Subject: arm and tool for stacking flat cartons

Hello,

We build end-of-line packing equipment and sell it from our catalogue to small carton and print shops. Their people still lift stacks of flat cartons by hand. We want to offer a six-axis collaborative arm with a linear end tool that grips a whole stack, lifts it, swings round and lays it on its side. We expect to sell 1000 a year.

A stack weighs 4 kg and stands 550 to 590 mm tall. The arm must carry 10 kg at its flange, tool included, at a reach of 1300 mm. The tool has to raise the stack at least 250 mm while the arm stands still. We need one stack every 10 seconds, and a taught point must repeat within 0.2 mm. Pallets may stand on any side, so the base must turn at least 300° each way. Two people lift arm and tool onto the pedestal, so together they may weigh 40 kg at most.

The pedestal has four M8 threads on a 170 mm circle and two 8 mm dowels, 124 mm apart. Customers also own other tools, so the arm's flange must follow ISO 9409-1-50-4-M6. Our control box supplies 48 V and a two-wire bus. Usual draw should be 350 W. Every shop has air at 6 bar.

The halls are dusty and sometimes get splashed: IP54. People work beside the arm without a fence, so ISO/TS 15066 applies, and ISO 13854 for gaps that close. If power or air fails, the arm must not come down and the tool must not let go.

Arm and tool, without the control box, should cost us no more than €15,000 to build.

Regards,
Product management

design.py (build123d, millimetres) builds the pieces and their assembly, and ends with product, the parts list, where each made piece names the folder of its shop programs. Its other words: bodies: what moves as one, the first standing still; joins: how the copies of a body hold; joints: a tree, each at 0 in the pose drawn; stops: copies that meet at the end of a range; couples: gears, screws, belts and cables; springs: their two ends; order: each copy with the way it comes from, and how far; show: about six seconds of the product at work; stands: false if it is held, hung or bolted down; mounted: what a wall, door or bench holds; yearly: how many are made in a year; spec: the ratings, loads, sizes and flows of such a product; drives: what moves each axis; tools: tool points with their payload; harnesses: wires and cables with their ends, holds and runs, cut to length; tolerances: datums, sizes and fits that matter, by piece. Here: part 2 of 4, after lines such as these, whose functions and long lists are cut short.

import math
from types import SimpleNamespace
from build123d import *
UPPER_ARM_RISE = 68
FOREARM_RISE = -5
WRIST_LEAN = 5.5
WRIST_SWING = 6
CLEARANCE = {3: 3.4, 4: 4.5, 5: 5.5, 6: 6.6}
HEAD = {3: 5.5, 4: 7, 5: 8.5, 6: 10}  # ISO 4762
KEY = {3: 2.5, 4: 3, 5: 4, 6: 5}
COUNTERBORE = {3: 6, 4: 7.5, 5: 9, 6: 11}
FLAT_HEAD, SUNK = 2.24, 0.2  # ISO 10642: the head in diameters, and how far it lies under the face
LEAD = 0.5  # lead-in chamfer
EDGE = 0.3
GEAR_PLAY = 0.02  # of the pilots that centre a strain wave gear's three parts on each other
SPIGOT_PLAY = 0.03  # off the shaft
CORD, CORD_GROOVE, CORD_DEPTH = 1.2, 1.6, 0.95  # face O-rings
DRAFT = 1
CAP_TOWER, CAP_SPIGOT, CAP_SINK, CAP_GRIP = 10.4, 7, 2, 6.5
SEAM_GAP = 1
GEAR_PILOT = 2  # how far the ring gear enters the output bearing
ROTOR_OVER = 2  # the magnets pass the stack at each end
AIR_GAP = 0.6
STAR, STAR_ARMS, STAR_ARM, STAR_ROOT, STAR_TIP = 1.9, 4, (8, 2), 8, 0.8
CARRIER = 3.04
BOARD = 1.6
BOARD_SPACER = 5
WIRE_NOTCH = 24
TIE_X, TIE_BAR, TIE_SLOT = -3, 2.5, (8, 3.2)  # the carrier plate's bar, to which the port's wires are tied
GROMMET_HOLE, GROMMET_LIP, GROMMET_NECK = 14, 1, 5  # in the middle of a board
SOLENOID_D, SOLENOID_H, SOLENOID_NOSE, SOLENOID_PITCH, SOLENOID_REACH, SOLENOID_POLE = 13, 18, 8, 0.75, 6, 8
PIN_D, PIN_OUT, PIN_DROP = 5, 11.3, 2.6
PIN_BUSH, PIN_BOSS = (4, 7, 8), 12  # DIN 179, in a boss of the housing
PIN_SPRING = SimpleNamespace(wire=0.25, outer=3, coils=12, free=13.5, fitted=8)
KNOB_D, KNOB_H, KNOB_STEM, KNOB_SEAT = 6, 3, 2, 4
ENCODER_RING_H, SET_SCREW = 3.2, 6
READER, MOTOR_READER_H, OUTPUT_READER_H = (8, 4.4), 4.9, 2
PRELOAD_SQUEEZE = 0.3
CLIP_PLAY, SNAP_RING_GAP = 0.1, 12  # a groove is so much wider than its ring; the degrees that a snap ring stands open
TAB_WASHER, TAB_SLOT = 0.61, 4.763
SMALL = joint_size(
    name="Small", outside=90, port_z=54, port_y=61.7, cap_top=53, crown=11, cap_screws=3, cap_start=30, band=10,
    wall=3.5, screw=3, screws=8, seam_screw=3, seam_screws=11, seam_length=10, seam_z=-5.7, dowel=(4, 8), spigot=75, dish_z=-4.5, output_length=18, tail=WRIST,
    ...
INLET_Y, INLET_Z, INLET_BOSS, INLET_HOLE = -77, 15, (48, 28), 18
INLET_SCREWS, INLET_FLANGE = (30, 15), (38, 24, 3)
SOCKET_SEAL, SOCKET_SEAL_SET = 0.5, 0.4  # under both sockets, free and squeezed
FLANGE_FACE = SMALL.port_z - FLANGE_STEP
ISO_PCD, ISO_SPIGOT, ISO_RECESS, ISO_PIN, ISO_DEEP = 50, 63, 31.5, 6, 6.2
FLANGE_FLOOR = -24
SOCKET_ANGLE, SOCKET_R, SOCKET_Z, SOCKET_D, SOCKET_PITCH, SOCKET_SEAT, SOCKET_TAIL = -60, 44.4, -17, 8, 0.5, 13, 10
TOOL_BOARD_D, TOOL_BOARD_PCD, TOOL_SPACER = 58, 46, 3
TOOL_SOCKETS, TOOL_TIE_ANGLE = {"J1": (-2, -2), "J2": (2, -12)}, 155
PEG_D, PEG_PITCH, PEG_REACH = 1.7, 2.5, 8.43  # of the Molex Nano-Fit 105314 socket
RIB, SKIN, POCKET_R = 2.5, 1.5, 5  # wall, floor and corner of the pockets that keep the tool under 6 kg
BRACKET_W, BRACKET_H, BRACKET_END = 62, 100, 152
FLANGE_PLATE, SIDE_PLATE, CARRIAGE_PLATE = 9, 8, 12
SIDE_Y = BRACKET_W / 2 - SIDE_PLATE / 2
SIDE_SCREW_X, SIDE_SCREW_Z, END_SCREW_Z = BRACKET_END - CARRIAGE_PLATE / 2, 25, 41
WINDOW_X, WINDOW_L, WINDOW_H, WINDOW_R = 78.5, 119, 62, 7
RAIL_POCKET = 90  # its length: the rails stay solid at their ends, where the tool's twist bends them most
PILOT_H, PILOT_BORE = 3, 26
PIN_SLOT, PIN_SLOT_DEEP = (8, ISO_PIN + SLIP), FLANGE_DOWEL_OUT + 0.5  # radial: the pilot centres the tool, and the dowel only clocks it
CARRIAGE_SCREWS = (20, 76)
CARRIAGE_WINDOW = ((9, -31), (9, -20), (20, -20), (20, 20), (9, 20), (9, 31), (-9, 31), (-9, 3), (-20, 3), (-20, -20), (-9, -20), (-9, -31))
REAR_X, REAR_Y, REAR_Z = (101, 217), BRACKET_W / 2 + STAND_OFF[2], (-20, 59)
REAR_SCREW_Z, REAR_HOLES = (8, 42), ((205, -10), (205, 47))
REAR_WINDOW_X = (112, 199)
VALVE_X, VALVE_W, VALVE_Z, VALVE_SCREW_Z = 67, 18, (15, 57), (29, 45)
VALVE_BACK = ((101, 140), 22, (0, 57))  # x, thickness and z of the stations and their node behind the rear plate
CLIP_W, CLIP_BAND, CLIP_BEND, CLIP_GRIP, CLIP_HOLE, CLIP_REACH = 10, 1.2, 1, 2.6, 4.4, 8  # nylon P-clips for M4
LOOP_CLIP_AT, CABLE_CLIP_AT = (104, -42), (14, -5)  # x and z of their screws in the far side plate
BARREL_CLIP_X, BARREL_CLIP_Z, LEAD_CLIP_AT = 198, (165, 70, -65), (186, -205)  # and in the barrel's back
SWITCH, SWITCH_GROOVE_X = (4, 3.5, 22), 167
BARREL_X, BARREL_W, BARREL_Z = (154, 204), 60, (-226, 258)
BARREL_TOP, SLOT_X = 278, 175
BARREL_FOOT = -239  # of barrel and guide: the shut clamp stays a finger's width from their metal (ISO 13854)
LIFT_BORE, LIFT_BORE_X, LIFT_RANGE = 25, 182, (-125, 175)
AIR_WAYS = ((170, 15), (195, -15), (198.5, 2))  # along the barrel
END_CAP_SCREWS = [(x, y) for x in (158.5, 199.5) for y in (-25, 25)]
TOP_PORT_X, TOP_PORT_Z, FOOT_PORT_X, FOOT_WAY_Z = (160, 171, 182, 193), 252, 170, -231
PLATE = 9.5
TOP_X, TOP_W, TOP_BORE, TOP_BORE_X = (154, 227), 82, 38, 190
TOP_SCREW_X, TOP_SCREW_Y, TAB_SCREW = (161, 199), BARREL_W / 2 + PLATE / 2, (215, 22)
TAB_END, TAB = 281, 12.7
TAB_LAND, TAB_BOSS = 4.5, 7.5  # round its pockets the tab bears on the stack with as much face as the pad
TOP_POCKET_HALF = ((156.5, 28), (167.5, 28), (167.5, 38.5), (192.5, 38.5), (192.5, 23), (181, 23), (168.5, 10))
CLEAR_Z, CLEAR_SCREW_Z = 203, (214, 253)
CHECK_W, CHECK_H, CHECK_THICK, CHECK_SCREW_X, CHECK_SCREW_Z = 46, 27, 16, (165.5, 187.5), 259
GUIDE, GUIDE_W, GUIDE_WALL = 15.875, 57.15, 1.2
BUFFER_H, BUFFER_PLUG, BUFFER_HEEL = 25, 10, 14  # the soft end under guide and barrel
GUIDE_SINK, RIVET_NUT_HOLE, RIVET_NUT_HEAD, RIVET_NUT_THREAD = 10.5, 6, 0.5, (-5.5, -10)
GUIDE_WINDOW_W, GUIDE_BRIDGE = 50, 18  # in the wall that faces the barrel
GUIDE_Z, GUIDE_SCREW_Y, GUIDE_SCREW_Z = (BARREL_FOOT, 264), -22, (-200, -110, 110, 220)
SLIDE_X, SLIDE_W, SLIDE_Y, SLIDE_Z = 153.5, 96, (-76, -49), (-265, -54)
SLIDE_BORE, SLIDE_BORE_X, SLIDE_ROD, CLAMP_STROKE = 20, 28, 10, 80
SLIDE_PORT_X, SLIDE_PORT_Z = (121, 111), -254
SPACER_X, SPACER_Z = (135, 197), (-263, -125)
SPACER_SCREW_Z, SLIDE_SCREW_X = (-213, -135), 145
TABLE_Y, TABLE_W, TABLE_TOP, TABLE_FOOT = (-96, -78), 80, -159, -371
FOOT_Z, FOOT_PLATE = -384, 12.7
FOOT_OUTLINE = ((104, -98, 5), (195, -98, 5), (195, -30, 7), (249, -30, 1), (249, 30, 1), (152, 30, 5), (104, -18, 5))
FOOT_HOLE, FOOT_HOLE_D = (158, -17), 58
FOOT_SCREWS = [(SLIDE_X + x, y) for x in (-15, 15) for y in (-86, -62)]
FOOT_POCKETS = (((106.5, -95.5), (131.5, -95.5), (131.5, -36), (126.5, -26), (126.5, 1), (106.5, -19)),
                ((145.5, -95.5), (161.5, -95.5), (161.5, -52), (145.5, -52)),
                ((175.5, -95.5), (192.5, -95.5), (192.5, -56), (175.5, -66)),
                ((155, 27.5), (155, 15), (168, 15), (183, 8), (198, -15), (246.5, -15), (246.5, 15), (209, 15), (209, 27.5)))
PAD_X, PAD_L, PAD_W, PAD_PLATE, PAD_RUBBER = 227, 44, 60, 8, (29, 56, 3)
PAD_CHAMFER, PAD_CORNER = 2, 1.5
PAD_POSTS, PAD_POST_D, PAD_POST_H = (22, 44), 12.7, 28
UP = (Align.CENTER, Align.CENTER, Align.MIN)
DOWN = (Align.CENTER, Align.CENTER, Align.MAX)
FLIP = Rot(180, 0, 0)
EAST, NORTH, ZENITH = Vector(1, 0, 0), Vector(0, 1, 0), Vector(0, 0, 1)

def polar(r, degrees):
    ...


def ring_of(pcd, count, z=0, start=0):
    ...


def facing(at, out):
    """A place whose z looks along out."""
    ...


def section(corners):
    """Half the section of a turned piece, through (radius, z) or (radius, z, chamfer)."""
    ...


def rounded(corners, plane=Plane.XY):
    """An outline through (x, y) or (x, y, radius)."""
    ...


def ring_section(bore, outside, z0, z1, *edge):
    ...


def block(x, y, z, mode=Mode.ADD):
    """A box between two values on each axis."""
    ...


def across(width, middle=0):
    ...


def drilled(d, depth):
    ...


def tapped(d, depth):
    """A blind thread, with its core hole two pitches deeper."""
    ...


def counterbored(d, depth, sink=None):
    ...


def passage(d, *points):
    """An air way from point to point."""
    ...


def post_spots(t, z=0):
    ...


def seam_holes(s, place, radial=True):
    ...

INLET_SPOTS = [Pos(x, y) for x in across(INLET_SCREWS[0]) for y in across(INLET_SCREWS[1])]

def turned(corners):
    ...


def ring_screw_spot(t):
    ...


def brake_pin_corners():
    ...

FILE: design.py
def make_brake_pin():
    """The solenoid's plunger; without power its collar stands in the way of the star's arms. Its tail never leaves the housing's bush,
    which takes the blow; the carrier plate finds its place on it before the board's screws are tightened."""
    return turned(brake_pin_corners())


def make_pin_spring():
    return make_sleeve(PIN_SPRING.outer - 2 * PIN_SPRING.wire, PIN_SPRING.outer, PIN_SPRING.fitted)


# ---- Flat pieces of a joint
def make_brake_star(t):
    root, tip = STAR_ARM[0] / 2, STAR_ARM[1] / 2
    with BuildPart() as star:
        with BuildSketch() as flat:
            Circle(t.star_hub / 2)
            with PolarLocations(0, STAR_ARMS, start_angle=45):
                Polygon((0, -root), (t.star_r, -tip), (t.star_r, tip), (0, root), align=None)
            corners = flat.vertices().group_by(SortBy.DISTANCE)
            fillet(corners[0], STAR_ROOT)
            fillet(flat.vertices().group_by(SortBy.DISTANCE)[-1], STAR_TIP)
            Circle(t.shaft / 2 + 0.15, mode=Mode.SUBTRACT)
        extrude(amount=STAR)
    return star.part


def make_friction_washer(t):
    """Turns with the shaft, and slides along it to press on the star."""
    with BuildPart() as washer:
        with BuildSketch():
            Circle(t.washer_d / 2)
            Circle(t.shaft / 2 + 0.15, mode=Mode.SUBTRACT)
            with PolarLocations(t.shaft / 2, 2):
                RectangleRounded(t.shaft - t.shaft_bore - 0.6, TAB_SLOT - 0.3, 0.4)
        extrude(amount=TAB_WASHER)
    return washer.part


def deck_outline(t, hole, solenoid=False):
    """What board and carrier plate share: notches for the cap's towers and the wires, and four screw holes."""
    with BuildSketch() as flat:
        Circle(t.board_r - 1.5)
        with PolarLocations(t.lug_r + 5, 3, start_angle=30):
            SlotCenterToCenter(10, CAP_TOWER + 6.5, mode=Mode.SUBTRACT)
        with Locations((0, t.notch_y + 8.5)):
            RectangleRounded(WIRE_NOTCH + 3, 20, 3.5, mode=Mode.SUBTRACT)
        if solenoid:
            with Locations((-t.pin_r - 10, 0)):
                SlotCenterToCenter(20, SOLENOID_D + 5, mode=Mode.SUBTRACT)
        offset(amount=1.5)  # rounds the corners
        Circle(hole / 2, mode=Mode.SUBTRACT)
        with Locations(*post_spots(t)):
            Circle(CLEARANCE[3] / 2, mode=Mode.SUBTRACT)
    return flat.sketch


def make_carrier_plate(t):
    """Carries solenoid and board, and leads the board's heat into the housing."""
    with BuildPart() as plate:
        extrude(deck_outline(t, t.disc[1] + 2), CARRIER)
        with Locations((-t.pin_r, 0, CARRIER)):
            drilled(SOLENOID_NOSE, CARRIER)
        with BuildSketch():
            with Locations((TIE_X, t.notch_y - TIE_SLOT[1] / 2)):
                RectangleRounded(*[size + 2 * TIE_BAR for size in TIE_SLOT], 2)
        extrude(amount=CARRIER)
        with BuildSketch():
            with Locations((TIE_X, t.notch_y - TIE_SLOT[1] / 2)):
                RectangleRounded(*TIE_SLOT, 1)
        extrude(amount=CARRIER, mode=Mode.SUBTRACT)
    return plate.part


def make_drive_board(t):
    with BuildPart() as board:
        extrude(deck_outline(t, GROMMET_HOLE, solenoid=True), BOARD)
    return board.part


# ---- Tool flange
def tool_flange_corners():
    s, face = SMALL, FLANGE_FACE
    return [(0, face + ISO_DEEP), (ISO_RECESS / 2, face + ISO_DEEP), (ISO_RECESS / 2, face, LEAD), (ISO_SPIGOT / 2, face, LEAD),
            (ISO_SPIGOT / 2, face + 6.5), (s.r - 7, face + 6.5, 1), (s.r - 7, face + 11), (s.r, face + 11, 2.5), (s.r, -s.band),
            (s.neck_r, -s.band), (s.neck_r, -SEAM_GAP), (s.spigot / 2, -SEAM_GAP, LEAD), (s.spigot / 2, -s.neck_depth),
            (s.spigot / 2 - 2, -s.neck_depth), (s.spigot / 2 - 2, FLANGE_FLOOR), (0, FLANGE_FLOOR)]


TOOL_SOCKET = Rot(0, 0, SOCKET_ANGLE) * Pos(SOCKET_R, 0, SOCKET_Z) * Rot(0, 90, 0)
ON_SEAL = Pos(0, 0, SOCKET_SEAL_SET)


def make_tool_flange():
    with BuildPart() as flange:
        revolve(section(tool_flange_corners()), Axis.Z)
        seam_holes(SMALL, Pos())
        with Locations(*[spot * FLIP for spot in ring_of(ISO_PCD, 4, FLANGE_FACE, 45)]):
            tapped(6, 9)
        with Locations(Pos(0, ISO_PCD / 2, FLANGE_FACE) * FLIP):
            drilled(ISO_PIN, ISO_DEEP)
        with Locations(*ring_of(TOOL_BOARD_PCD, 3, FLANGE_FLOOR)):
            tapped(3, 6.5)
        with Locations(TOOL_SOCKET):
            Cylinder(SOCKET_SEAT / 2, 5, align=UP, mode=Mode.SUBTRACT)
            drilled(SOCKET_D, SOCKET_TAIL)
    return flange.part


def make_tool_board():
    with BuildPart() as board:
        with BuildSketch():
            Circle(TOOL_BOARD_D / 2)
            with Locations(*ring_of(TOOL_BOARD_PCD, 3), polar(TOOL_BOARD_PCD / 2, TOOL_TIE_ANGLE)):  # for three screws and a cable tie
                Circle(CLEARANCE[3] / 2, mode=Mode.SUBTRACT)
            with Locations(*[Vector(TOOL_SOCKETS["J1"]) + (-PEG_REACH, y) for y in across(PEG_PITCH)]):
                Circle(PEG_D / 2, mode=Mode.SUBTRACT)
        extrude(amount=BOARD)
    return board.part


# ---- Bought parts of the arm
def make_screw(d, length):
    r = HEAD[d] / 2
    with BuildPart() as screw:
        revolve(section([(0, -length), (d / 2, -length, 0.12 * d), (d / 2, 0), (r, 0), (r, d, 0.1 * d), (0, d)]), Axis.Z)
        with BuildSketch(Plane.XY.offset(d)):
            RegularPolygon(KEY[d] / 2, 6, major_radius=False)
        extrude(amount=-0.55 * d, mode=Mode.SUBTRACT)
    return screw.part


def make_seam_screw(s):
    d, length, r = s.seam_screw, s.seam_length, FLAT_HEAD * s.seam_screw / 2
    with BuildPart() as screw:
        revolve(section([(0, -length), (d / 2, -length, 0.12 * d), (d / 2, d / 2 - r), (r, 0), (0, 0)]), Axis.Z)
        with BuildSketch():
            RegularPolygon(KEY[d] / 2 - 0.25, 6, major_radius=False)
        extrude(amount=-0.4 * d, mode=Mode.SUBTRACT)
    return screw.part


def make_sleeve(bore, outside, length):
    with BuildPart() as sleeve:
        revolve(ring_section(bore, outside, 0, length), Axis.Z)
    return sleeve.part


def make_dowel(d, length):
    return turned([(0, 0), (d / 2, 0, 0.1 * d), (d / 2, length, 0.1 * d), (0, length)])


def make_set_screw(d):
    with BuildPart() as screw:
        revolve(section([(0, -SET_SCREW), (d / 2, -SET_SCREW, 0.12 * d), (d / 2, 0), (0, 0)]), Axis.Z)
        with BuildSketch():
            RegularPolygon(d / 4, 6, major_radius=False)
        extrude(amount=-2.3, mode=Mode.SUBTRACT)
    return screw.part


def make_encoder_ring(t):
    with BuildPart() as ring:
        revolve(ring_section(t.tube - 1, t.ring_d, t.ring_z, t.ring_z + ENCODER_RING_H), Axis.Z)
        with Locations(ring_screw_spot(t)):
            Cylinder(2 / 2, 2 * SET_SCREW + 1, mode=Mode.SUBTRACT)
    return ring.part


def make_grommet(s):
    """Slit; the board's hole presses it shut on the wires and keeps them in the middle of the cable tube."""
    seat, bore, top = GROMMET_HOLE / 2 + 0.1, s.bundle / 2, BOARD + GROMMET_LIP
    lip = GROMMET_HOLE / 2 + GROMMET_LIP
    with BuildPart() as grommet:
        revolve(section([(bore, -GROMMET_LIP, LEAD), (lip, -GROMMET_LIP, 0.7), (lip, 0), (seat, 0), (seat, BOARD), (lip, BOARD), (lip, top, EDGE),
                         (bore + 2, top), (bore + 1.5, GROMMET_NECK), (bore, GROMMET_NECK, LEAD)]), Axis.Z, 358)
    return grommet.part


def clip_axis(bore):
    """Where a P-clip holds its bundle, which runs along y; the screw stands at the origin."""
    return Pos(-CLIP_REACH - bore / 2, 0, CLIP_BAND + bore / 2)


def make_p_clip(bore):
    """The bundle runs along y over the origin, and the screw stands at +x."""
    screw, _, axis = clip_axis(bore).position
    loop, bend, upper, end = axis - CLIP_BAND / 2, CLIP_BEND + CLIP_BAND / 2, CLIP_GRIP - CLIP_BAND / 2, CLIP_W / 2 - screw
    fall = math.degrees(math.asin((axis - upper - bend) / (loop + bend)))
    knee = polar(loop + bend, fall)[0]
    with BuildPart() as clip:
        with BuildLine(Plane.XZ) as path:
            Line((end, CLIP_BAND / 2), (0, CLIP_BAND / 2))
            CenterArc((0, axis), loop, -90, -270 - fall)
            CenterArc((knee, upper + bend), bend, 180 - fall, 90 + fall)
            Line((knee, upper), (end, upper))
        with BuildSketch(Plane((end, 0, CLIP_BAND / 2), x_dir=NORTH, z_dir=-EAST)):
            Rectangle(CLIP_W, CLIP_BAND)
        sweep(path=path.line)
        with Locations((-screw, 0, CLIP_GRIP)):
            drilled(CLIP_HOLE, CLIP_GRIP)
        fillet(clip.edges().filter_by(Axis.Z).group_by(Axis.X)[-1], 0.4 * CLIP_W)
    return clip.part


def ball_track(bore, outside, width, mode):
    with Locations((0, 0, width / 2)):
        Torus((bore + outside) / 4, 0.14 * (outside - bore) + (0.04 if mode is Mode.SUBTRACT else 0), mode=mode)


def make_inner_ring(bore, outside, width):
    with BuildPart() as ring:
        revolve(ring_section(bore, bore + 0.32 * (outside - bore), 0, width), Axis.Z)
        ball_track(bore, outside, width, Mode.SUBTRACT)
    return ring.part


def make_outer_ring(bore, outside, width):
    """With its seals and its balls, which are drawn as one ring"""
    with BuildPart() as ring:
        revolve(ring_section(bore + 0.36 * (outside - bore), outside, 0, width, EDGE), Axis.Z)
        ball_track(bore, outside, width, Mode.ADD)
    return ring.part


def make_o_ring(r):
    with BuildPart() as ring:
        Torus(r, CORD / 2)
    return ring.part


def make_wave_spring(bore, outside, sheet, height, squeeze=PRELOAD_SQUEEZE):
    """Drawn free: higher by its squeeze than the gap in which it presses."""
    wave = (height - sheet + squeeze) / 2
    rims = [Edge.make_spline([(*polar(d / 2, a), wave - squeeze / 2 + polar(wave, 4 * a)[0]) for a in range(0, 360, 10)], periodic=True) for d in (bore, outside)]
    with BuildPart() as spring:
        extrude(Face.make_surface_from_curves(*rims), amount=sheet, dir=ZENITH)
    return spring.part


def make_brake_spring(s):
    return make_wave_spring(*s.brake_spring, s.tail.spring_room - (s.brake_springs - 1) * s.brake_spring[2], s.brake_squeeze)


def brake_spring_spots(s):
    """Where there are several, they lie nested."""
    return [Pos(0, 0, s.rear_z + s.tail.spring_z + k * s.brake_spring[2]) for k in range(s.brake_springs)]


def make_gap_pad(t):
    """Drawn as squeezed between carrier plate and board"""
    with BuildPart() as pad:
        Box(*t.gap_pad, BOARD_SPACER, align=UP)
    return pad.part


def make_rivet_nut():
    """M4 with a reduced head; drawn before its neck is folded"""
    neck, end = RIVET_NUT_THREAD
    return turned([(2, end), (2.95, end, 0.4), (2.95, 0), (3.45, 0), (3.45, RIVET_NUT_HEAD), (2.35, RIVET_NUT_HEAD), (2.35, neck), (2, neck)])


def make_circlip(t):
    r = t.clip_groove / 2
    with BuildPart() as clip:
        with BuildSketch():
            with Locations((0, 0.5)):
                Circle(r + 0.55 * t.clip_lug)
            with Locations((0, -r - t.clip_lug / 2 + 1.2)):
                RectangleRounded(12, t.clip_lug + 1, 1)
                Rectangle(4, 3 * t.clip_lug, mode=Mode.SUBTRACT)
                with Locations((-4, -0.2), (4, -0.2)):
                    Circle(1, mode=Mode.SUBTRACT)
            Circle(r, mode=Mode.SUBTRACT)
        extrude(amount=t.clip)
    return clip.part


def make_snap_ring(s):
    """Holds the front bearing against the shaft's shoulder, so that this bearing takes the wave generator's thrust both ways."""
    groove, breadth, thickness = s.snap_ring
    with BuildPart() as ring:
        revolve(ring_section(groove, groove + 2 * breadth, 0, thickness), Axis.Z, 360 - SNAP_RING_GAP)
    return ring.part


def make_ring_gear(s):
    with BuildPart() as gear:  # without its teeth
        bore, pilot, top = s.teeth_d / 2, (s.pilot_d - GEAR_PLAY) / 2, s.cross_z + GEAR_PILOT
        revolve(section([(bore, s.gear_z), (s.ring_d / 2, s.gear_z, EDGE), (s.ring_d / 2, s.cross_z, EDGE), (pilot, s.cross_z), (pilot, top, EDGE), (bore, top)]), Axis.Z)
        with Locations(*ring_of(s.ring_pcd, s.screws, s.cross_z)):
            drilled(CLEARANCE[s.screw], s.ring_w)
    return gear.part


def make_flexspline(s):
    outer, inner, rim = s.teeth_d / 2 - 0.1, s.teeth_d / 2 - 0.7, s.race_d / 2 + 0.3
    skin, edge = s.hat_z + 1, (s.gear_d - GEAR_PLAY) / 2
    with BuildPart() as hat:
        revolve(section([(inner, s.nose_z), (outer, s.nose_z), (outer, skin), (rim, skin), (rim, s.hat_z), (edge, s.hat_z),
                         (edge, s.adapter_z, EDGE), (rim, s.adapter_z), (rim, skin + 0.6), (inner, skin + 0.6, EDGE)]), Axis.Z)
        with Locations(*ring_of(s.gear_pcd, s.gear_screws, s.adapter_z)):
            drilled(CLEARANCE[s.screw], s.hat_w)
    return hat.part


def make_wave_generator(s):
    with BuildPart() as cam:  # its ellipse is drawn round, and its Oldham coupling as one with it
        revolve(ring_section(s.cam_d, 0.74 * s.teeth_d, s.nose_z, s.nose_z + s.ring_w, EDGE), Axis.Z)
    return cam.part


def make_flexible_bearing(s):
    with BuildPart() as bearing:
        revolve(ring_section(0.74 * s.teeth_d, s.teeth_d - 1.6, s.nose_z, s.nose_z + s.ring_w, EDGE), Axis.Z)
        for z in (s.nose_z, s.nose_z + s.ring_w - 1):
            revolve(ring_section(0.79 * s.teeth_d, 0.92 * s.teeth_d, z, z + 1), Axis.Z, mode=Mode.SUBTRACT)
    return bearing.part


def raceway(s, r):
    z = s.cross_z + 0.6 * s.cross_w
    return [(r, z - 2.5), (r + 2.5, z), (r, z + 2.5)]


def make_output_inner_ring(s):
    """With its crossed rollers, drawn as one ridge"""
    r, bore, floor = s.race_d / 2 - 0.05, s.teeth_d / 2 + 1, s.cross_z + GEAR_PILOT + 0.3
    with BuildPart() as ring:
        revolve(section([(bore, floor), (s.pilot_d / 2, floor), (s.pilot_d / 2, s.cross_z, EDGE), (s.ring_d / 2, s.cross_z),
                         (s.ring_d / 2, s.cross_z + 4.5), (r, s.cross_z + 4.5), *raceway(s, r), (r, s.hat_z), (bore, s.hat_z, 2)]), Axis.Z)
        with Locations(*[spot * FLIP for spot in ring_of(s.ring_pcd, s.screws, s.cross_z)]):
            drilled(s.screw, 2.4 * s.screw)
    return ring.part


def make_output_outer_ring(s):
    r, edge = s.race_d / 2 + 0.05, (s.gear_d - GEAR_PLAY) / 2
    with BuildPart() as ring:
        revolve(section([(s.race_d / 2 + 1, s.cross_z), (s.race_d / 2 + 1, s.cross_z + 4), (r, s.cross_z + 4), *raceway(s, r),
                         (r, s.hat_z), (edge, s.hat_z, EDGE), (edge, s.cross_z, 0.2)]), Axis.Z)
        with Locations(*ring_of(s.gear_pcd, s.gear_screws, s.hat_z)):
            drilled(CLEARANCE[s.screw], s.cross_w)
    return ring.part


def make_lip_seal(s):
    lip, back, z = s.ring_d / 2, s.race_d / 2 + 1, s.cross_z
    return turned([(lip + 0.6, z + 0.5), (back, z + 0.5), (back, z + 4), (back - 0.8, z + 4), (back - 0.8, z + 1.5),
                   (lip + 1.3, z + 1.5), (lip + 0.9, z + 3.6), (lip, z + 3.4), (lip, z + 2.8)])


def make_stator(s):
    with BuildPart() as stack:
        with BuildSketch(Plane.XY.offset(s.stack_z)):
            Circle(s.motor_d / 2)
            Circle(s.stator_bore / 2, mode=Mode.SUBTRACT)
            with PolarLocations(s.stator_bore / 2, 18):  # slot mouths
                Rectangle(2.4, 1.2, mode=Mode.SUBTRACT)
        extrude(amount=s.stack)
    return stack.part


def make_windings(s):
    inner, outer = s.stator_bore / 2 + 1.3, s.motor_d / 2 - 2
    with BuildPart() as coils:
        for root, way in ((s.stack_z, -1), (s.stack_z + s.stack, 1)):
            end = root + way * s.coil
            revolve(section([(inner, root), (outer, root), (outer, end, LEAD), (inner, end, 1)]), Axis.Z)
            with Locations((0, 0, end)):
                with PolarLocations((inner + outer) / 2, 18):
                    Box(outer - inner + 2, 1, 1.5 * s.coil, mode=Mode.SUBTRACT)
    return coils.part


def make_rotor(s):
    r = s.stator_bore / 2 - AIR_GAP
    with BuildPart() as rotor:
        with BuildSketch(Plane.XY.offset(s.stack_z - ROTOR_OVER)):
            Circle(r)
            Circle(s.rotor_bore / 2, mode=Mode.SUBTRACT)
            with PolarLocations(r, 20):  # between the magnets
                Rectangle(4, 0.5, mode=Mode.SUBTRACT)
        extrude(amount=s.stack + 2 * ROTOR_OVER)
    return rotor.part


def make_solenoid():
    nose, bore, pocket = SOLENOID_NOSE / 2, PIN_D / 2 + 0.05, PIN_SPRING.outer / 2 + 0.1
    stem, seat = KNOB_STEM / 2 + 0.1, SOLENOID_POLE + PIN_SPRING.fitted
    return turned([(bore, -SOLENOID_REACH), (nose, -SOLENOID_REACH, LEAD), (nose, 0), (SOLENOID_D / 2, 0), (SOLENOID_D / 2, SOLENOID_H, LEAD),
                   (stem, SOLENOID_H), (stem, seat), (pocket, seat), (pocket, SOLENOID_POLE), (bore, SOLENOID_POLE)])


def make_pin_bush():
    bore, outside, length = PIN_BUSH
    return turned([(bore / 2, 0), (outside / 2, 0, LEAD), (outside / 2, length), (bore / 2, length, LEAD)])


def reader_spots(t):
    """Where the motor encoder's and the output encoder's reader hang under the board."""
    return (0, -(t.disc[1] / 2 - 2.5)), (0, -(t.ring_d / 2 - 3))


def make_reader(height):
    with BuildPart() as reader:
        Box(*READER, height, align=DOWN)
        chamfer(reader.faces().sort_by(Axis.Z)[0].edges(), EDGE)
    return reader.part


def socket_flange():
    with BuildSketch() as flange:
        RectangleRounded(*INLET_FLANGE)
        with Locations(*INLET_SPOTS):
            Circle(CLEARANCE[3] / 2, mode=Mode.SUBTRACT)
    return flange.sketch


def make_socket_gasket():
    with BuildPart() as gasket:
        extrude(socket_flange(), SOCKET_SEAL)
        Cylinder(INLET_HOLE / 2, SOCKET_SEAL, align=UP, mode=Mode.SUBTRACT)
    return gasket.part


def make_base_socket():
    with BuildPart() as socket:
        extrude(socket_flange(), 3)
        with BuildSketch():
            RectangleRounded(21, 19, 3)
        extrude(amount=15)
        with BuildSketch(Plane.XY.offset(15)):
            RectangleRounded(17, 15, 2)
            with GridLocations(3.6, 6, 4, 2):  # six power pins, two bus pins
                Circle(1, mode=Mode.SUBTRACT)
        extrude(amount=-8, mode=Mode.SUBTRACT)
        Cylinder(INLET_HOLE / 2 - 0.5, 14, align=DOWN)
    return socket.part


def make_tool_socket():
    """M8, eight pins, IEC 61076-2-104."""
    with BuildPart() as socket:
        with BuildSketch():
            RegularPolygon(5, 6, major_radius=False)
        extrude(amount=2.5)
        with Locations((0, 0, -SOCKET_TAIL)):
            Cylinder(SOCKET_D / 2, SOCKET_TAIL + 8, align=UP)
    return socket.part


PLUG_AXIS, PLUG_TAIL = 15, 18


def make_tool_plug():
    with BuildPart() as plug:
        revolve(section([(4, 2.5), (5.2, 2.5), (5.2, 10, LEAD), (4.5, 10), (4.5, 20, 1), (0, 20), (0, 8), (4, 8)]), Axis.Z)
        with Locations(facing((0, 0, PLUG_AXIS), -NORTH)):
            Cone(4, 3, PLUG_TAIL, align=UP)
    return plug.part


# ---- Plates of the tool
FLANGE_SCREWS = [polar(ISO_PCD / 2, a) for a in range(45, 360, 90)]
END_SCREWS = [(y, z) for y in (-SIDE_Y, SIDE_Y) for z in (-END_SCREW_Z, END_SCREW_Z)]
CARRIAGE_SPOTS = [(y, z) for y in across(CARRIAGE_SCREWS[0]) for z in across(CARRIAGE_SCREWS[1])]
TOP_SCREWS = [(x, y) for y in (-TOP_SCREW_Y, TOP_SCREW_Y) for x in TOP_SCREW_X]
TAB_SCREWS = [(TAB_SCREW[0], y) for y in (-TAB_SCREW[1], TAB_SCREW[1])]
TAB_BETWEEN = across(2 * (TAB_SCREW[1] - TAB_BOSS))
POST_SPOTS = [(x, y) for x in across(PAD_POSTS[0]) for y in across(PAD_POSTS[1])]
INNER_W = BRACKET_W - 2 * SIDE_PLATE
SPACER = -BARREL_W / 2 - SLIDE_Y[1]
SPACER_RELIEF, SPACER_STEP = 11, BARREL_X[0] + 10
FLANGE_SINK, SPACER_SINK, POST_SINK = 4.5, 6, 8
BOSS_R = COUNTERBORE[5] / 2 + RIB  # what a pocket leaves round a screw


def oblong(x, y):
    """The corners between two values on each axis."""
    (left, right), (low, high) = sorted(x), sorted(y)
    return (left, low), (right, low), (right, high), (left, high)


def pockets(outlines, depth, plane=Plane.XY):
    """Milled from a plane along its normal"""
    for corners in outlines:
        extrude(rounded([(*corner, POCKET_R) for corner in corners], plane), depth, dir=plane.z_dir, mode=Mode.SUBTRACT)


def make_flange_plate():
    """Fits the ISO 9409-1-50-4-M6 flange; z = 0 lies on it."""
    with BuildPart() as plate:
        with BuildSketch():
            RectangleRounded(BRACKET_W, BRACKET_H, 1)
        extrude(amount=FLANGE_PLATE)
        pilot = (ISO_RECESS - SPIGOT_PLAY) / 2
        revolve(section([(0, -PILOT_H), (pilot, -PILOT_H, EDGE), (pilot, 0), (0, 0)]), Axis.Z)
        with Locations(*[(x, y, FLANGE_PLATE) for x, y in FLANGE_SCREWS]):
            counterbored(6, FLANGE_PLATE, FLANGE_SINK)
        with BuildSketch():
            with Locations((0, ISO_PCD / 2)):
                SlotOverall(*PIN_SLOT, rotation=90)
        extrude(amount=PIN_SLOT_DEEP, mode=Mode.SUBTRACT)
        with Locations(*[(x, y, FLANGE_PLATE) for x, y in END_SCREWS]):
            drilled(CLEARANCE[4], FLANGE_PLATE)
        with Locations(Pos(0, 0, -PILOT_H) * FLIP):
            drilled(PILOT_BORE, PILOT_H + FLANGE_PLATE - SKIN)
        ends = zip(across(ISO_SPIGOT + 2 * RIB), across(BRACKET_H - 2 * RIB))
        pockets([oblong(across(2 * (SIDE_Y - BOSS_R)), y) for y in ends], FLANGE_PLATE - SKIN)
    return plate.part


def make_side_plate(far=False):
    """The far one passes the rear plate's screws and carries two clips."""
    with BuildPart() as plate:
        with BuildSketch():
            with Locations(((FLANGE_PLATE + BRACKET_END) / 2, 0)):
                Rectangle(BRACKET_END - FLANGE_PLATE, BRACKET_H)
            with Locations((WINDOW_X, 0)):
                RectangleRounded(WINDOW_L, WINDOW_H, WINDOW_R, mode=Mode.SUBTRACT)
        extrude(amount=SIDE_PLATE)
        with Locations(*[(SIDE_SCREW_X, y, SIDE_PLATE) for y in across(2 * SIDE_SCREW_Z)]):
            counterbored(4, SIDE_PLATE)
        if far:
            with Locations(*[(SIDE_SCREW_X, -z, SIDE_PLATE) for z in REAR_SCREW_Z]):
                drilled(CLEARANCE[4], SIDE_PLATE)
            with Locations(*[(x, -z, SIDE_PLATE) for x, z in (LOOP_CLIP_AT, CABLE_CLIP_AT)]):
                drilled(4, SIDE_PLATE)
        with Locations(*[facing((FLANGE_PLATE, y, SIDE_PLATE / 2), -EAST) for y in across(2 * END_SCREW_Z)]):
            tapped(4, 9)
        start, end = across(RAIL_POCKET, WINDOW_X)
        spans = (start, end), (start, LOOP_CLIP_AT[0] - BOSS_R if far else end)
        rails = zip(across(WINDOW_H + 2 * RIB), across(BRACKET_H - 2 * RIB))
        pockets([oblong(x, y) for x, y in zip(spans, rails)], SIDE_PLATE - SKIN, Plane.XY.offset(SKIN if far else 0))
    return plate.part


def make_carriage_plate():
    with BuildPart() as plate:
        Box(INNER_W, BRACKET_H, CARRIAGE_PLATE, align=UP)
        with Locations(*[(x, y, CARRIAGE_PLATE) for x, y in CARRIAGE_SPOTS]):
            counterbored(5, CARRIAGE_PLATE)
        threads = [(side, y) for side in (-1, 1) for y in across(2 * SIDE_SCREW_Z)] + [(-1, y) for y in REAR_SCREW_Z]
        with Locations(*[facing((side * INNER_W / 2, y, CARRIAGE_PLATE / 2), EAST * side) for side, y in threads]):
            tapped(4, 9.5)
        pockets([CARRIAGE_WINDOW], CARRIAGE_PLATE)
    return plate.part

def make_rear_plate():
    """Carries the valves."""
    with BuildPart() as plate:
        extrude(rounded([(REAR_X[0], REAR_Z[0]), (REAR_X[1], REAR_Z[0], 4), (REAR_X[1], REAR_Z[1], 4), (REAR_X[0], REAR_Z[1])]), SIDE_PLATE, dir=ZENITH)
        with Locations(*[Pos(SIDE_SCREW_X, y) * FLIP for y in REAR_SCREW_Z]):
            counterbored(4, SIDE_PLATE)
        pockets([oblong(x, (REAR_Z[0] + RIB, REAR_Z[1] - RIB)) for x in zip(REAR_WINDOW_X, across(2 * BOSS_R, SIDE_SCREW_X))], SIDE_PLATE)
        (_, low), (_, high) = REAR_HOLES
        pockets([oblong((REAR_WINDOW_X[1] + RIB, REAR_X[1] - RIB), (low + 2 * RIB, high - 2 * RIB))], SIDE_PLATE - SKIN)
        with Locations(*[(x, y, SIDE_PLATE) for x, y in REAR_HOLES]):
            drilled(CLEARANCE[4], SIDE_PLATE)
        with Locations(*[facing((REAR_X[0], y, SIDE_PLATE / 2), -EAST) for y in VALVE_SCREW_Z]):
            tapped(3, 7.5)
    return plate.part


def make_top_plate():
    with BuildPart() as plate:
        with BuildSketch():
            with Locations((sum(TOP_X) / 2, 0)):
                RectangleRounded(TOP_X[1] - TOP_X[0], TOP_W, 4)
            with Locations((TOP_BORE_X, 0)):
                Circle(TOP_BORE / 2, mode=Mode.SUBTRACT)
        extrude(amount=PLATE)
        with Locations(*[(x, y, PLATE) for x, y in TOP_SCREWS]):
            counterbored(4, PLATE)
        with Locations(*[(x, y, PLATE) for x, y in TAB_SCREWS]):
            counterbored(6, PLATE)
        pockets([[*TOP_POCKET_HALF, *[(x, -y) for x, y in reversed(TOP_POCKET_HALF)]]], PLATE - SKIN)
        pockets([oblong((TOP_BORE_X + TOP_BORE / 2 + RIB, TOP_X[1] - RIB), TAB_BETWEEN)], PLATE - SKIN)
    return plate.part


def make_top_tab():
    with BuildPart() as tab:
        near, far = across(BARREL_W)
        extrude(rounded([(BARREL_X[1] + 0.5, near), (TAB_END, near, 2), (TAB_END, far, 2), (BARREL_X[1] + 0.5, far)]), TAB, dir=ZENITH)
        with Locations(*[(x, y, TAB) for x, y in TAB_SCREWS]):
            drilled(6, TAB)
        root = TAB_SCREW[0] + TAB_BOSS
        pockets([oblong((BARREL_X[1] + 0.5 + RIB, root), TAB_BETWEEN)], TAB - SKIN)
        pockets([oblong((root + RIB, TAB_END - RIB), y) for y in zip(across(TAB_LAND), across(BARREL_W - 2 * TAB_LAND))], TAB - SKIN)
    return tab.part


def make_clear_plate():
    with BuildPart() as plate:
        block((BARREL_X[0], BARREL_X[1] + 1), (CLEAR_Z, BARREL_TOP), (0, PLATE))
        with Locations(*[(SLOT_X, y, PLATE) for y in CLEAR_SCREW_Z]):
            counterbored(5, PLATE)
        with Locations(*[facing((x, BARREL_TOP, PLATE / 2), NORTH) for x in TOP_SCREW_X]):
            tapped(4, 12)
    return plate.part


def make_stack_guide():
    """The stack leans on this tube."""
    with BuildPart() as guide:
        with BuildSketch(Plane.XY.offset(GUIDE_Z[0])):
            RectangleRounded(GUIDE, GUIDE_W, 0.5)
            Rectangle(GUIDE - 2 * GUIDE_WALL, GUIDE_W - 2 * GUIDE_WALL, mode=Mode.SUBTRACT)
        extrude(amount=GUIDE_Z[1] - GUIDE_Z[0])
        with Locations(*[facing((-GUIDE / 2, y, z), -EAST) for y, z in GUIDE_SPOTS]):
            drilled(RIVET_NUT_HOLE, GUIDE_WALL)
        bridges = sorted((*GUIDE_SCREW_Z, 0, GUIDE_Z[1]))
        spans = [(low + GUIDE_BRIDGE / 2, high - GUIDE_BRIDGE / 2) for low, high in zip(bridges, bridges[1:])]
        pockets([oblong(across(GUIDE_WINDOW_W), z) for z in spans], GUIDE_WALL, Plane.YZ.offset(-GUIDE / 2))
    return guide.part


def make_guide_buffer():
    """Soft foam; its plug is squeezed into the guide's lower end, and its heel lies under the lift's end cap."""
    with BuildPart() as buffer:
        with BuildSketch():
            with Locations((-BUFFER_HEEL / 2, 0)):
                RectangleRounded(GUIDE + BUFFER_HEEL, GUIDE_W, 1)
        extrude(amount=-BUFFER_H, taper=DRAFT / 2)
        with BuildSketch():
            RectangleRounded(GUIDE - 2 * GUIDE_WALL + 0.4, GUIDE_W - 2 * GUIDE_WALL + 0.4, 1)
        extrude(amount=BUFFER_PLUG, taper=DRAFT)
    return buffer.part


GUIDE_SPOTS = [(GUIDE_SCREW_Y * (-1) ** k, z) for k, z in enumerate(GUIDE_SCREW_Z)]


def make_slide_spacer():
    """z = 0 lies on the barrel; the deep relief passes the bracket without a shearing edge"""
    with BuildPart() as plate:
        block(SPACER_X, SPACER_Z, (0, SPACER))
        block((SPACER_X[0], SPACER_STEP), SPACER_Z, (0, SPACER_RELIEF), Mode.SUBTRACT)
        low, high = SPACER_SCREW_Z
        spans = (SPACER_Z[0] + RIB, low - BOSS_R), (low + BOSS_R, high - BOSS_R)
        pockets([oblong((SPACER_X[0] + RIB, SPACER_X[1] - RIB), z) for z in spans], SPACER)
        with Locations(*[(SLOT_X, y, SPACER) for y in SPACER_SCREW_Z]):
            counterbored(5, SPACER, SPACER_SINK)
        with Locations(*[Pos(SLIDE_SCREW_X, y, SPACER_RELIEF) * FLIP for y in SPACER_SCREW_Z]):
            counterbored(5, SPACER)
    return plate.part


def make_foot_plate():
    with BuildPart() as plate:
        extrude(rounded(FOOT_OUTLINE), FOOT_PLATE, dir=ZENITH)
        with Locations((*FOOT_HOLE, FOOT_PLATE)):
            drilled(FOOT_HOLE_D, FOOT_PLATE)
        with Locations(*[Pos(x, y) * FLIP for x, y in FOOT_SCREWS]):
            counterbored(5, FOOT_PLATE)
        with Locations(*[Pos(PAD_X + x, y) * FLIP for x, y in POST_SPOTS]):
            counterbored(5, FOOT_PLATE, POST_SINK)
        pockets(FOOT_POCKETS, FOOT_PLATE - SKIN)
    return plate.part


def pad_post_corners():
    r, bore = PAD_POST_D / 2, CLEARANCE[5] / 2
    return [(bore, 0), (r, 0, EDGE), (r, PAD_POST_H, EDGE), (bore, PAD_POST_H)]


def make_pad_post():
    """A hollow post; its screw runs from the foot plate into the pad plate."""
    return turned(pad_post_corners())


def make_pad_plate():
    with BuildPart() as plate:
        with BuildSketch():
            RectangleRounded(PAD_L, PAD_W, 3)
        extrude(amount=PAD_PLATE)
        chamfer(plate.faces().sort_by(Axis.Z)[-1].edges(), PAD_CHAMFER)
        with Locations(*[(x, y, PAD_PLATE) for x, y in POST_SPOTS]):
            drilled(5, PAD_PLATE)
        pockets([oblong(across(PAD_L - 2 * RIB), across(PAD_POSTS[1] - 2 * BOSS_R))], PAD_PLATE - SKIN)
    return plate.part


def make_grip_pad():
    with BuildPart() as pad:
        with BuildSketch():
            RectangleRounded(*PAD_RUBBER[:2], PAD_CORNER)
        extrude(amount=PAD_RUBBER[2])
    return pad.part


# ---- Bought units of the tool, in the tool's coordinates
CHANNEL_X, CHANNEL_W, SLOT_W, SLOT_DEEP = 164, 34, 9, 4
SLOT_Y = SLOT_DEEP - BARREL_W / 2
PORT_FACE = BARREL_W / 2 + PLATE
BARREL_ENDS = [spot for x, y in END_CAP_SCREWS for spot in (Pos(x, y, BARREL_Z[1]), Pos(x, y, BARREL_Z[0]) * FLIP)]
END_CAP_GRIP = 7
CHECK_SPOTS = [facing((x, PORT_FACE, CHECK_SCREW_Z), NORTH) for x in CHECK_SCREW_X]


def behind(x, y, z):
    """A place on a face that looks along the tool's +y; a clip there holds an upright bundle on the flange's side of its screw."""
    return Location(Plane((x, y, z), x_dir=EAST, z_dir=NORTH))


BARREL_CLIPS = [behind(BARREL_CLIP_X, BARREL_W / 2, z) for z in BARREL_CLIP_Z]
LEAD_CLIP = behind(LEAD_CLIP_AT[0], BARREL_W / 2, LEAD_CLIP_AT[1])
LOOP_CLIP = behind(LOOP_CLIP_AT[0], REAR_Y, LOOP_CLIP_AT[1])
VALVE_CABLE_CLIP = behind(CABLE_CLIP_AT[0], BRACKET_W / 2, CABLE_CLIP_AT[1])


def barrel_bar(z):
    block(BARREL_X, across(BARREL_W), z)
    chamfer(edges().filter_by(Axis.Z), 1)
    block(across(SLOT_W, SLOT_X), (-BARREL_W / 2, SLOT_Y), z, Mode.SUBTRACT)
    block(across(SLOT_W + SLOT_DEEP, SLOT_X), (SLOT_Y - SLOT_DEEP / 2, SLOT_Y), z, Mode.SUBTRACT)


def make_lift_barrel():
    """A rodless cylinder; the band that closes its slit is left out"""
    with BuildPart() as barrel:
        barrel_bar(BARREL_Z)
        block((BARREL_X[0], CHANNEL_X), across(CHANNEL_W), BARREL_Z, Mode.SUBTRACT)
        block((CHANNEL_X, LIFT_BORE_X), across(6), BARREL_Z, Mode.SUBTRACT)
        block(across(SWITCH[0], SWITCH_GROOVE_X), across(2 * SWITCH[1], BARREL_W / 2), BARREL_Z, Mode.SUBTRACT)
        with Locations(*BARREL_CLIPS, LEAD_CLIP):
            drilled(4, 9)
        with BuildSketch(Plane.XY.offset(BARREL_Z[0])):
            with Locations((LIFT_BORE_X, 0)):
                Circle(LIFT_BORE / 2)
            with Locations(*AIR_WAYS):
                Circle(1.75)
        extrude(amount=BARREL_Z[1] - BARREL_Z[0], mode=Mode.SUBTRACT)
        with Locations(*[facing((SLOT_X, SLOT_Y, z), -NORTH) for z in CLEAR_SCREW_Z + SPACER_SCREW_Z]):
            drilled(5, 10)
        with Locations(*[facing((BARREL_X[0], y, z), -EAST) for y, z in GUIDE_SPOTS]):
            counterbored(4, BARREL_X[1] - BARREL_X[0], GUIDE_SINK)
        with Locations(*BARREL_ENDS):
            drilled(4, 12)
    return barrel.part


def make_lift_head():
    """The upper end cap: it takes all four hoses, and passes two of them on to the slide."""
    z = BARREL_Z[1]
    with BuildPart() as cap:
        barrel_bar((z, BARREL_TOP))
        block(BARREL_X, (BARREL_W / 2, PORT_FACE), (TOP_PORT_Z - 7, BARREL_TOP))
        with Locations(*[facing((x, PORT_FACE, TOP_PORT_Z), NORTH) for x in TOP_PORT_X]):
            drilled(3.4, 8)
        for x, way, rise in zip(TOP_PORT_X, (*AIR_WAYS[::2], (LIFT_BORE_X - 2, 5), AIR_WAYS[1]), (4, 9, 4, 4)):
            passage(3, (x, PORT_FACE - 6.3, TOP_PORT_Z), (x, PORT_FACE - 6.3, z + rise), (*way, z + rise), (*way, z))
        with Locations(*CHECK_SPOTS):
            drilled(3, 8.5)
        with Locations(*[(x, TOP_SCREW_Y, BARREL_TOP) for x in TOP_SCREW_X]):
            drilled(4, 12.5)
        with Locations((TOP_BORE_X, 0, BARREL_TOP)):  # the cushion is set through the top plate's bore
            drilled(8, 4)
        with Locations(*[(x, y, BARREL_TOP) for x, y in END_CAP_SCREWS]):
            counterbored(4, BARREL_TOP - z, BARREL_TOP - z - END_CAP_GRIP)
    return cap.part


def make_check_block():
    """Two pairs of check valves; each is opened only by pressure in its partner's hose. They are drawn open"""
    face = PORT_FACE + CHECK_THICK
    with BuildPart() as checks:
        block(across(CHECK_W, sum(CHECK_SCREW_X) / 2), (PORT_FACE, face), across(CHECK_H, CHECK_SCREW_Z))
        chamfer(checks.edges().filter_by(Axis.Y), 1)
        with Locations(*[facing((x, face, TOP_PORT_Z), NORTH) for x in TOP_PORT_X]):
            drilled(5, 5)
            drilled(3, CHECK_THICK)
        with Locations(*[spot * Pos(0, 0, CHECK_THICK) for spot in CHECK_SPOTS]):
            counterbored(3, CHECK_THICK)
    return checks.part


def make_cylinder_switch():
    """It lies in a groove along z, and its lead leaves at the top."""
    with BuildPart() as switch:
        Box(*SWITCH)
        chamfer(switch.edges().filter_by(Axis.Z), EDGE)
    return switch.part


def make_lift_foot():
    """The lower end cap; the carriage's channel runs on through it, so that nothing shuts on a finger there."""
    z = BARREL_Z[0]
    with BuildPart() as cap:
        barrel_bar((BARREL_FOOT, z))
        block((BARREL_X[0], CHANNEL_X), across(CHANNEL_W), (BARREL_FOOT, z), Mode.SUBTRACT)
        for x, y in AIR_WAYS[::2]:
            with Locations(Pos(FOOT_PORT_X, y, BARREL_FOOT) * FLIP):
                drilled(5, 5)
            jog = [(FOOT_PORT_X, y, FOOT_WAY_Z), (x, y, FOOT_WAY_Z)] if x > FOOT_PORT_X else []
            passage(3, (FOOT_PORT_X, y, BARREL_FOOT), *jog, (x, y, z))
        passage(3, (*AIR_WAYS[1], z), (*AIR_WAYS[1], FOOT_WAY_Z), (LIFT_BORE_X, -6, FOOT_WAY_Z), (LIFT_BORE_X, -6, z))
        with Locations(*[Pos(x, y, BARREL_FOOT) * FLIP for x, y in END_CAP_SCREWS]):
            counterbored(4, z - BARREL_FOOT, z - BARREL_FOOT - END_CAP_GRIP)
    return cap.part


def make_lift_carriage():
    """Carriage, yoke and piston; the piston's buffers end the stroke."""
    with BuildPart() as carriage:
        block((BRACKET_END, CHANNEL_X - 0.1), across(CHANNEL_W - 0.2), across(BRACKET_H))
        block((CHANNEL_X - 1, LIFT_BORE_X), across(5.6), across(60))
        low, high = BARREL_Z[0] + LIFT_RANGE[1], BARREL_Z[1] + LIFT_RANGE[0]
        with Locations((LIFT_BORE_X, 0, 0)):
            Cylinder(LIFT_BORE / 2 - 0.05, 90)
            with Locations((0, 0, low)):
                Cylinder(4, high - low, align=UP)
        with Locations(*[facing((BRACKET_END, y, z), -EAST) for y, z in CARRIAGE_SPOTS]):
            drilled(5, 11)
    return carriage.part


BORE_Y = sum(SLIDE_Y) / 2
BORE_XS = across(2 * SLIDE_BORE_X, SLIDE_X)
PISTON_Z = (SLIDE_PORT_Z + 4, SLIDE_PORT_Z + 18)
BORE_Z = (SLIDE_Z[0] + 6, SLIDE_Z[1] - 8)
EAR_X, EAR_Y, EAR_Z = across(SLIDE_W - 10, SLIDE_X), -87, (-221, -205)
STOP_Z = (SLIDE_Z[0], SLIDE_Z[0] + 22)
RAIL_W, RAIL_H, RAIL_GROOVE = 15, 9, 2.4
TABLE_CHANNEL, TABLE_FORK = (13, 2), (22, 5)  # width and depth
ROD_SPOTS = [Pos(x, BORE_Y, TABLE_FOOT) for x in BORE_XS]
LIFT_STATIONS = (LIFT_RANGE[0], 0, LIFT_RANGE[1])
# Lift down, lift parked, lift up, clamp open, clamp shut on nothing
SWITCH_SPOTS = ([Pos(SWITCH_GROOVE_X, (BARREL_W - SWITCH[1]) / 2, -lift) * turn for lift, turn in zip(LIFT_STATIONS, (FLIP, FLIP, Pos()))]
                + [Pos(SLIDE_X - (SLIDE_W - SWITCH[1]) / 2, y, sum(PISTON_Z) / 2 + shut) * Rot(0, 0, 90) * turn
                   for y, shut, turn in zip(across(11, BORE_Y), (0, CLAMP_STROKE), (Pos(), FLIP))])


def make_slide_body():
    top, stop_screw = SLIDE_Z[1], make_screw(3, 12)
    with BuildPart() as body:
        block(across(SLIDE_W, SLIDE_X), SLIDE_Y, SLIDE_Z)
        chamfer(body.edges().filter_by(Axis.Z), 1)
        for x in across(SLIDE_W, SLIDE_X):
            for y in across(11, BORE_Y):  # switch grooves
                block(across(7, x), across(4, y), SLIDE_Z, Mode.SUBTRACT)
        block(across(RAIL_W, SLIDE_X), (SLIDE_Y[0] - RAIL_H, SLIDE_Y[0]), (SLIDE_Z[0], top - 8))
        block((SLIDE_X + TABLE_W / 2 + 0.5, SLIDE_X + SLIDE_W / 2 + 1), (TABLE_Y[0] + 2, SLIDE_Y[0] + 2), STOP_Z)  # the table's long stop bolt lands on this
        with Locations(*[facing((SLIDE_X + SLIDE_W / 2 - 3.5, TABLE_Y[0] + 2, z), -NORTH) for z in across(12, sum(STOP_Z) / 2)]):  # its two screws
            drilled(COUNTERBORE[3] + 0.5, 3.3)
            with Locations((0, 0, -3.3)):
                add(stop_screw)
        with Locations(*[(x, SLIDE_Y[0] - RAIL_H + 3, top) for x in across(RAIL_W, SLIDE_X)]):  # the balls' tracks
            drilled(RAIL_GROOVE, top - SLIDE_Z[0])
        for x in BORE_XS:
            with Locations((x, BORE_Y, BORE_Z[1])):
                drilled(SLIDE_BORE, BORE_Z[1] - BORE_Z[0])
                drilled(SLIDE_ROD + 0.1, BORE_Z[1] - SLIDE_Z[0])
                # The way in ends inside, while the table's end plate is still 26 from the body
                Cylinder(4, BORE_Z[1] - PISTON_Z[1] - CLAMP_STROKE, align=DOWN)
            with Locations((x, BORE_Y, top)):  # end plugs
                drilled(SLIDE_BORE + 2, 3)
        with Locations((SLIDE_X, BORE_Y, top)):
            drilled(15, 3)
        with Locations(*[facing((SLIDE_SCREW_X, SLIDE_Y[1], z), NORTH) for z in SPACER_SCREW_Z]):
            drilled(5, 11)
        with Locations(*[facing((x, SLIDE_Y[1], SLIDE_PORT_Z), NORTH) for x in SLIDE_PORT_X]):
            drilled(5, 4.5)
            drilled(3.2, 9)
        y, z = BORE_Y + 6, BORE_Z[1] - 4
        passage(3, (BORE_XS[0], BORE_Y, SLIDE_PORT_Z), (BORE_XS[1], BORE_Y, SLIDE_PORT_Z))
        passage(3, (SLIDE_PORT_X[1], y, SLIDE_PORT_Z), (SLIDE_PORT_X[1], y, z), (BORE_XS[1], y, z))
    return body.part


def make_slide_table():
    """Table, end plate and stop bolts."""
    half = [(26.5, TABLE_TOP), (26.5, EAR_Z[1]), (48.5, EAR_Z[1]), (48.5, EAR_Z[0]), (TABLE_W / 2, EAR_Z[0] - 5), (TABLE_W / 2, TABLE_FOOT)]
    face = Plane((SLIDE_X, TABLE_Y[0], 0), x_dir=EAST, z_dir=-NORTH)
    with BuildPart() as table:
        extrude(rounded(half + [(-x, z) for x, z in reversed(half)], face), TABLE_Y[1] - TABLE_Y[0], dir=NORTH)
        block(across(TABLE_CHANNEL[0], SLIDE_X), across(2 * TABLE_CHANNEL[1], TABLE_Y[0]), (TABLE_FOOT, TABLE_TOP), Mode.SUBTRACT)
        block(across(TABLE_FORK[0], SLIDE_X), TABLE_Y, across(2 * TABLE_FORK[1], TABLE_TOP), Mode.SUBTRACT)
        block(across(RAIL_W + 0.1, SLIDE_X), (SLIDE_Y[0] - RAIL_H - 0.05, SLIDE_Y[0]), (TABLE_FOOT, TABLE_TOP), Mode.SUBTRACT)
        with Locations(face):
            with Locations(*[(x, z) for x in across(26) for z in (-179, -199, -223, -243)]):
                drilled(6, 5)
            with Locations(*[(x, z) for x in (-21.5, 0, 21.5) for z in (-251, -293.5, -336)]):
                drilled(5, 6)
            with Locations(*[(x, z) for x in across(26) for z in (-270.5, -327)]):
                drilled(10, 5)
        end = [(TABLE_W / 2 - 1, TABLE_Y[0] - 0.5), (TABLE_W / 2 - 1, -72), (TABLE_W / 2 - 3, -66), (TABLE_W / 2 - 3, SLIDE_Y[1] - 1, 3)]
        plan = Plane((SLIDE_X, 0, FOOT_Z))
        extrude(rounded(end + [(-x, *rest) for x, *rest in reversed(end)], plan), TABLE_FOOT - FOOT_Z, dir=ZENITH)
        for x in across(TABLE_W, SLIDE_X):  # flutes in the end plate's sides
            for y in (-88, -78):
                block(across(5, x), across(2, y), (FOOT_Z, TABLE_FOOT), Mode.SUBTRACT)
        with Locations(*[Pos(x, y, FOOT_Z) * FLIP for x, y in FOOT_SCREWS]):
            drilled(5, 10.5)
        with Locations(*ROD_SPOTS):
            drilled(6, 10)
        for x, foot, proud in zip(EAR_X, (EAR_Z[0], STOP_Z[1]), (5, 22)):
            with Locations((x, EAR_Y, foot)):
                Cylinder(4, EAR_Z[1] + proud - foot, align=UP)
            with BuildSketch(Plane((x, EAR_Y, EAR_Z[1]))):
                RegularPolygon(5.3, 6, major_radius=False, rotation=30)
            extrude(amount=4)
    return table.part


def make_slide_piston():
    rod, piston, (z, top) = SLIDE_ROD / 2, SLIDE_BORE / 2 - 0.05, PISTON_Z
    return turned([(0, TABLE_FOOT - 8), (3, TABLE_FOOT - 8, LEAD), (3, TABLE_FOOT), (rod, TABLE_FOOT), (rod, z), (piston, z, LEAD), (piston, top, LEAD), (0, top)])


VALVE_Y = (REAR_Y, REAR_Y + VALVE_W)
VALVE_OUTLETS = [(x, y) for x in (REAR_X[0] - 16, REAR_X[0] - 6) for y in across(9, sum(VALVE_Y) / 2)]  # the clamp valve's two, then the lift valve's
VALVE_INLET = (VALVE_X + 9, sum(VALVE_Y) / 2, VALVE_Z[1])


def make_valve_block():
    with BuildPart() as valves:
        block((VALVE_X, REAR_X[0]), VALVE_Y, VALVE_Z)
        chamfer(valves.edges().filter_by(Axis.Y), 1)
        x, thick, z = VALVE_BACK
        block(x, (REAR_Y + SIDE_PLATE, REAR_Y + SIDE_PLATE + thick), z)
        with Locations(VALVE_INLET, *[Pos(x, y, VALVE_Z[0]) * FLIP for x, y in VALVE_OUTLETS]):
            drilled(5, 6)
        with Locations(*[facing((VALVE_X, VALVE_Y[0] + SIDE_PLATE / 2, z), -EAST) for z in VALVE_SCREW_Z]):
            counterbored(3, REAR_X[0] - VALVE_X, 5)
    return valves.part


FITTING_H, ELBOW_AXIS, ELBOW_REACH = 14, 8, 14
STRAIGHT_PORTS = ([Pos(x, y, VALVE_Z[0]) * FLIP for x, y in VALVE_OUTLETS] + [Pos(FOOT_PORT_X, y, BARREL_FOOT) * FLIP for _, y in AIR_WAYS[::2]]
                  + [facing((x, SLIDE_Y[1], SLIDE_PORT_Z), NORTH) for x in SLIDE_PORT_X[::-1]])
ELBOW_PORTS = [Location(Plane((x, PORT_FACE + CHECK_THICK, TOP_PORT_Z), x_dir=-EAST, z_dir=NORTH)) for x in TOP_PORT_X]


def make_straight_fitting():
    return turned([(1.25, -4), (2.5, -4, EDGE), (2.5, 0), (4, 0), (4, 11, LEAD), (3, 11), (3, 12.5), (3.8, 12.5),
                   (3.8, FITTING_H, EDGE), (2, FITTING_H), (2, 2), (1.25, 2)])


def make_inlet_fitting():
    return turned([(1.25, -4), (2.5, -4, EDGE), (2.5, 0), (6, 0), (6, 11, 1), (4.5, 11), (4.5, 12.5), (5.5, 12.5),
                   (5.5, FITTING_H, LEAD), (3, FITTING_H), (3, 2), (1.25, 2)])


def make_elbow_fitting():
    """The hose comes along -y."""
    with BuildPart() as elbow:
        revolve(section([(0, -4), (2.5, -4, EDGE), (2.5, 0), (4.5, 0), (4.5, ELBOW_AXIS + 5, LEAD), (0, ELBOW_AXIS + 5)]), Axis.Z)
        with Locations(facing((0, -ELBOW_REACH, ELBOW_AXIS), -NORTH)):
            Cylinder(4, ELBOW_REACH, align=DOWN)
            drilled(4, ELBOW_REACH + 1.5)
        with Locations((0, 0, ELBOW_AXIS)):
            drilled(2.5, ELBOW_AXIS + 4)
    return elbow.part


# ---- Where the links stand
def rising(degrees):
    x, z = polar(1, degrees)
    return Vector(x, 0, z)


def frame(origin, z, y):
    return Location(Plane(origin, x_dir=y.cross(z), z_dir=z))


def point(place, *at):
    return (place * Pos(*at)).position


def heading(place, *way):
    return point(place, *way) - place.position


ALONG_UPPER, ALONG_FORE, WRIST_UP = rising(UPPER_ARM_RISE), rising(FOREARM_RISE), rising(90 - WRIST_LEAN)
TOOL_OUT = rising(-WRIST_LEAN).rotate(Axis((0, 0, 0), WRIST_UP), WRIST_SWING)
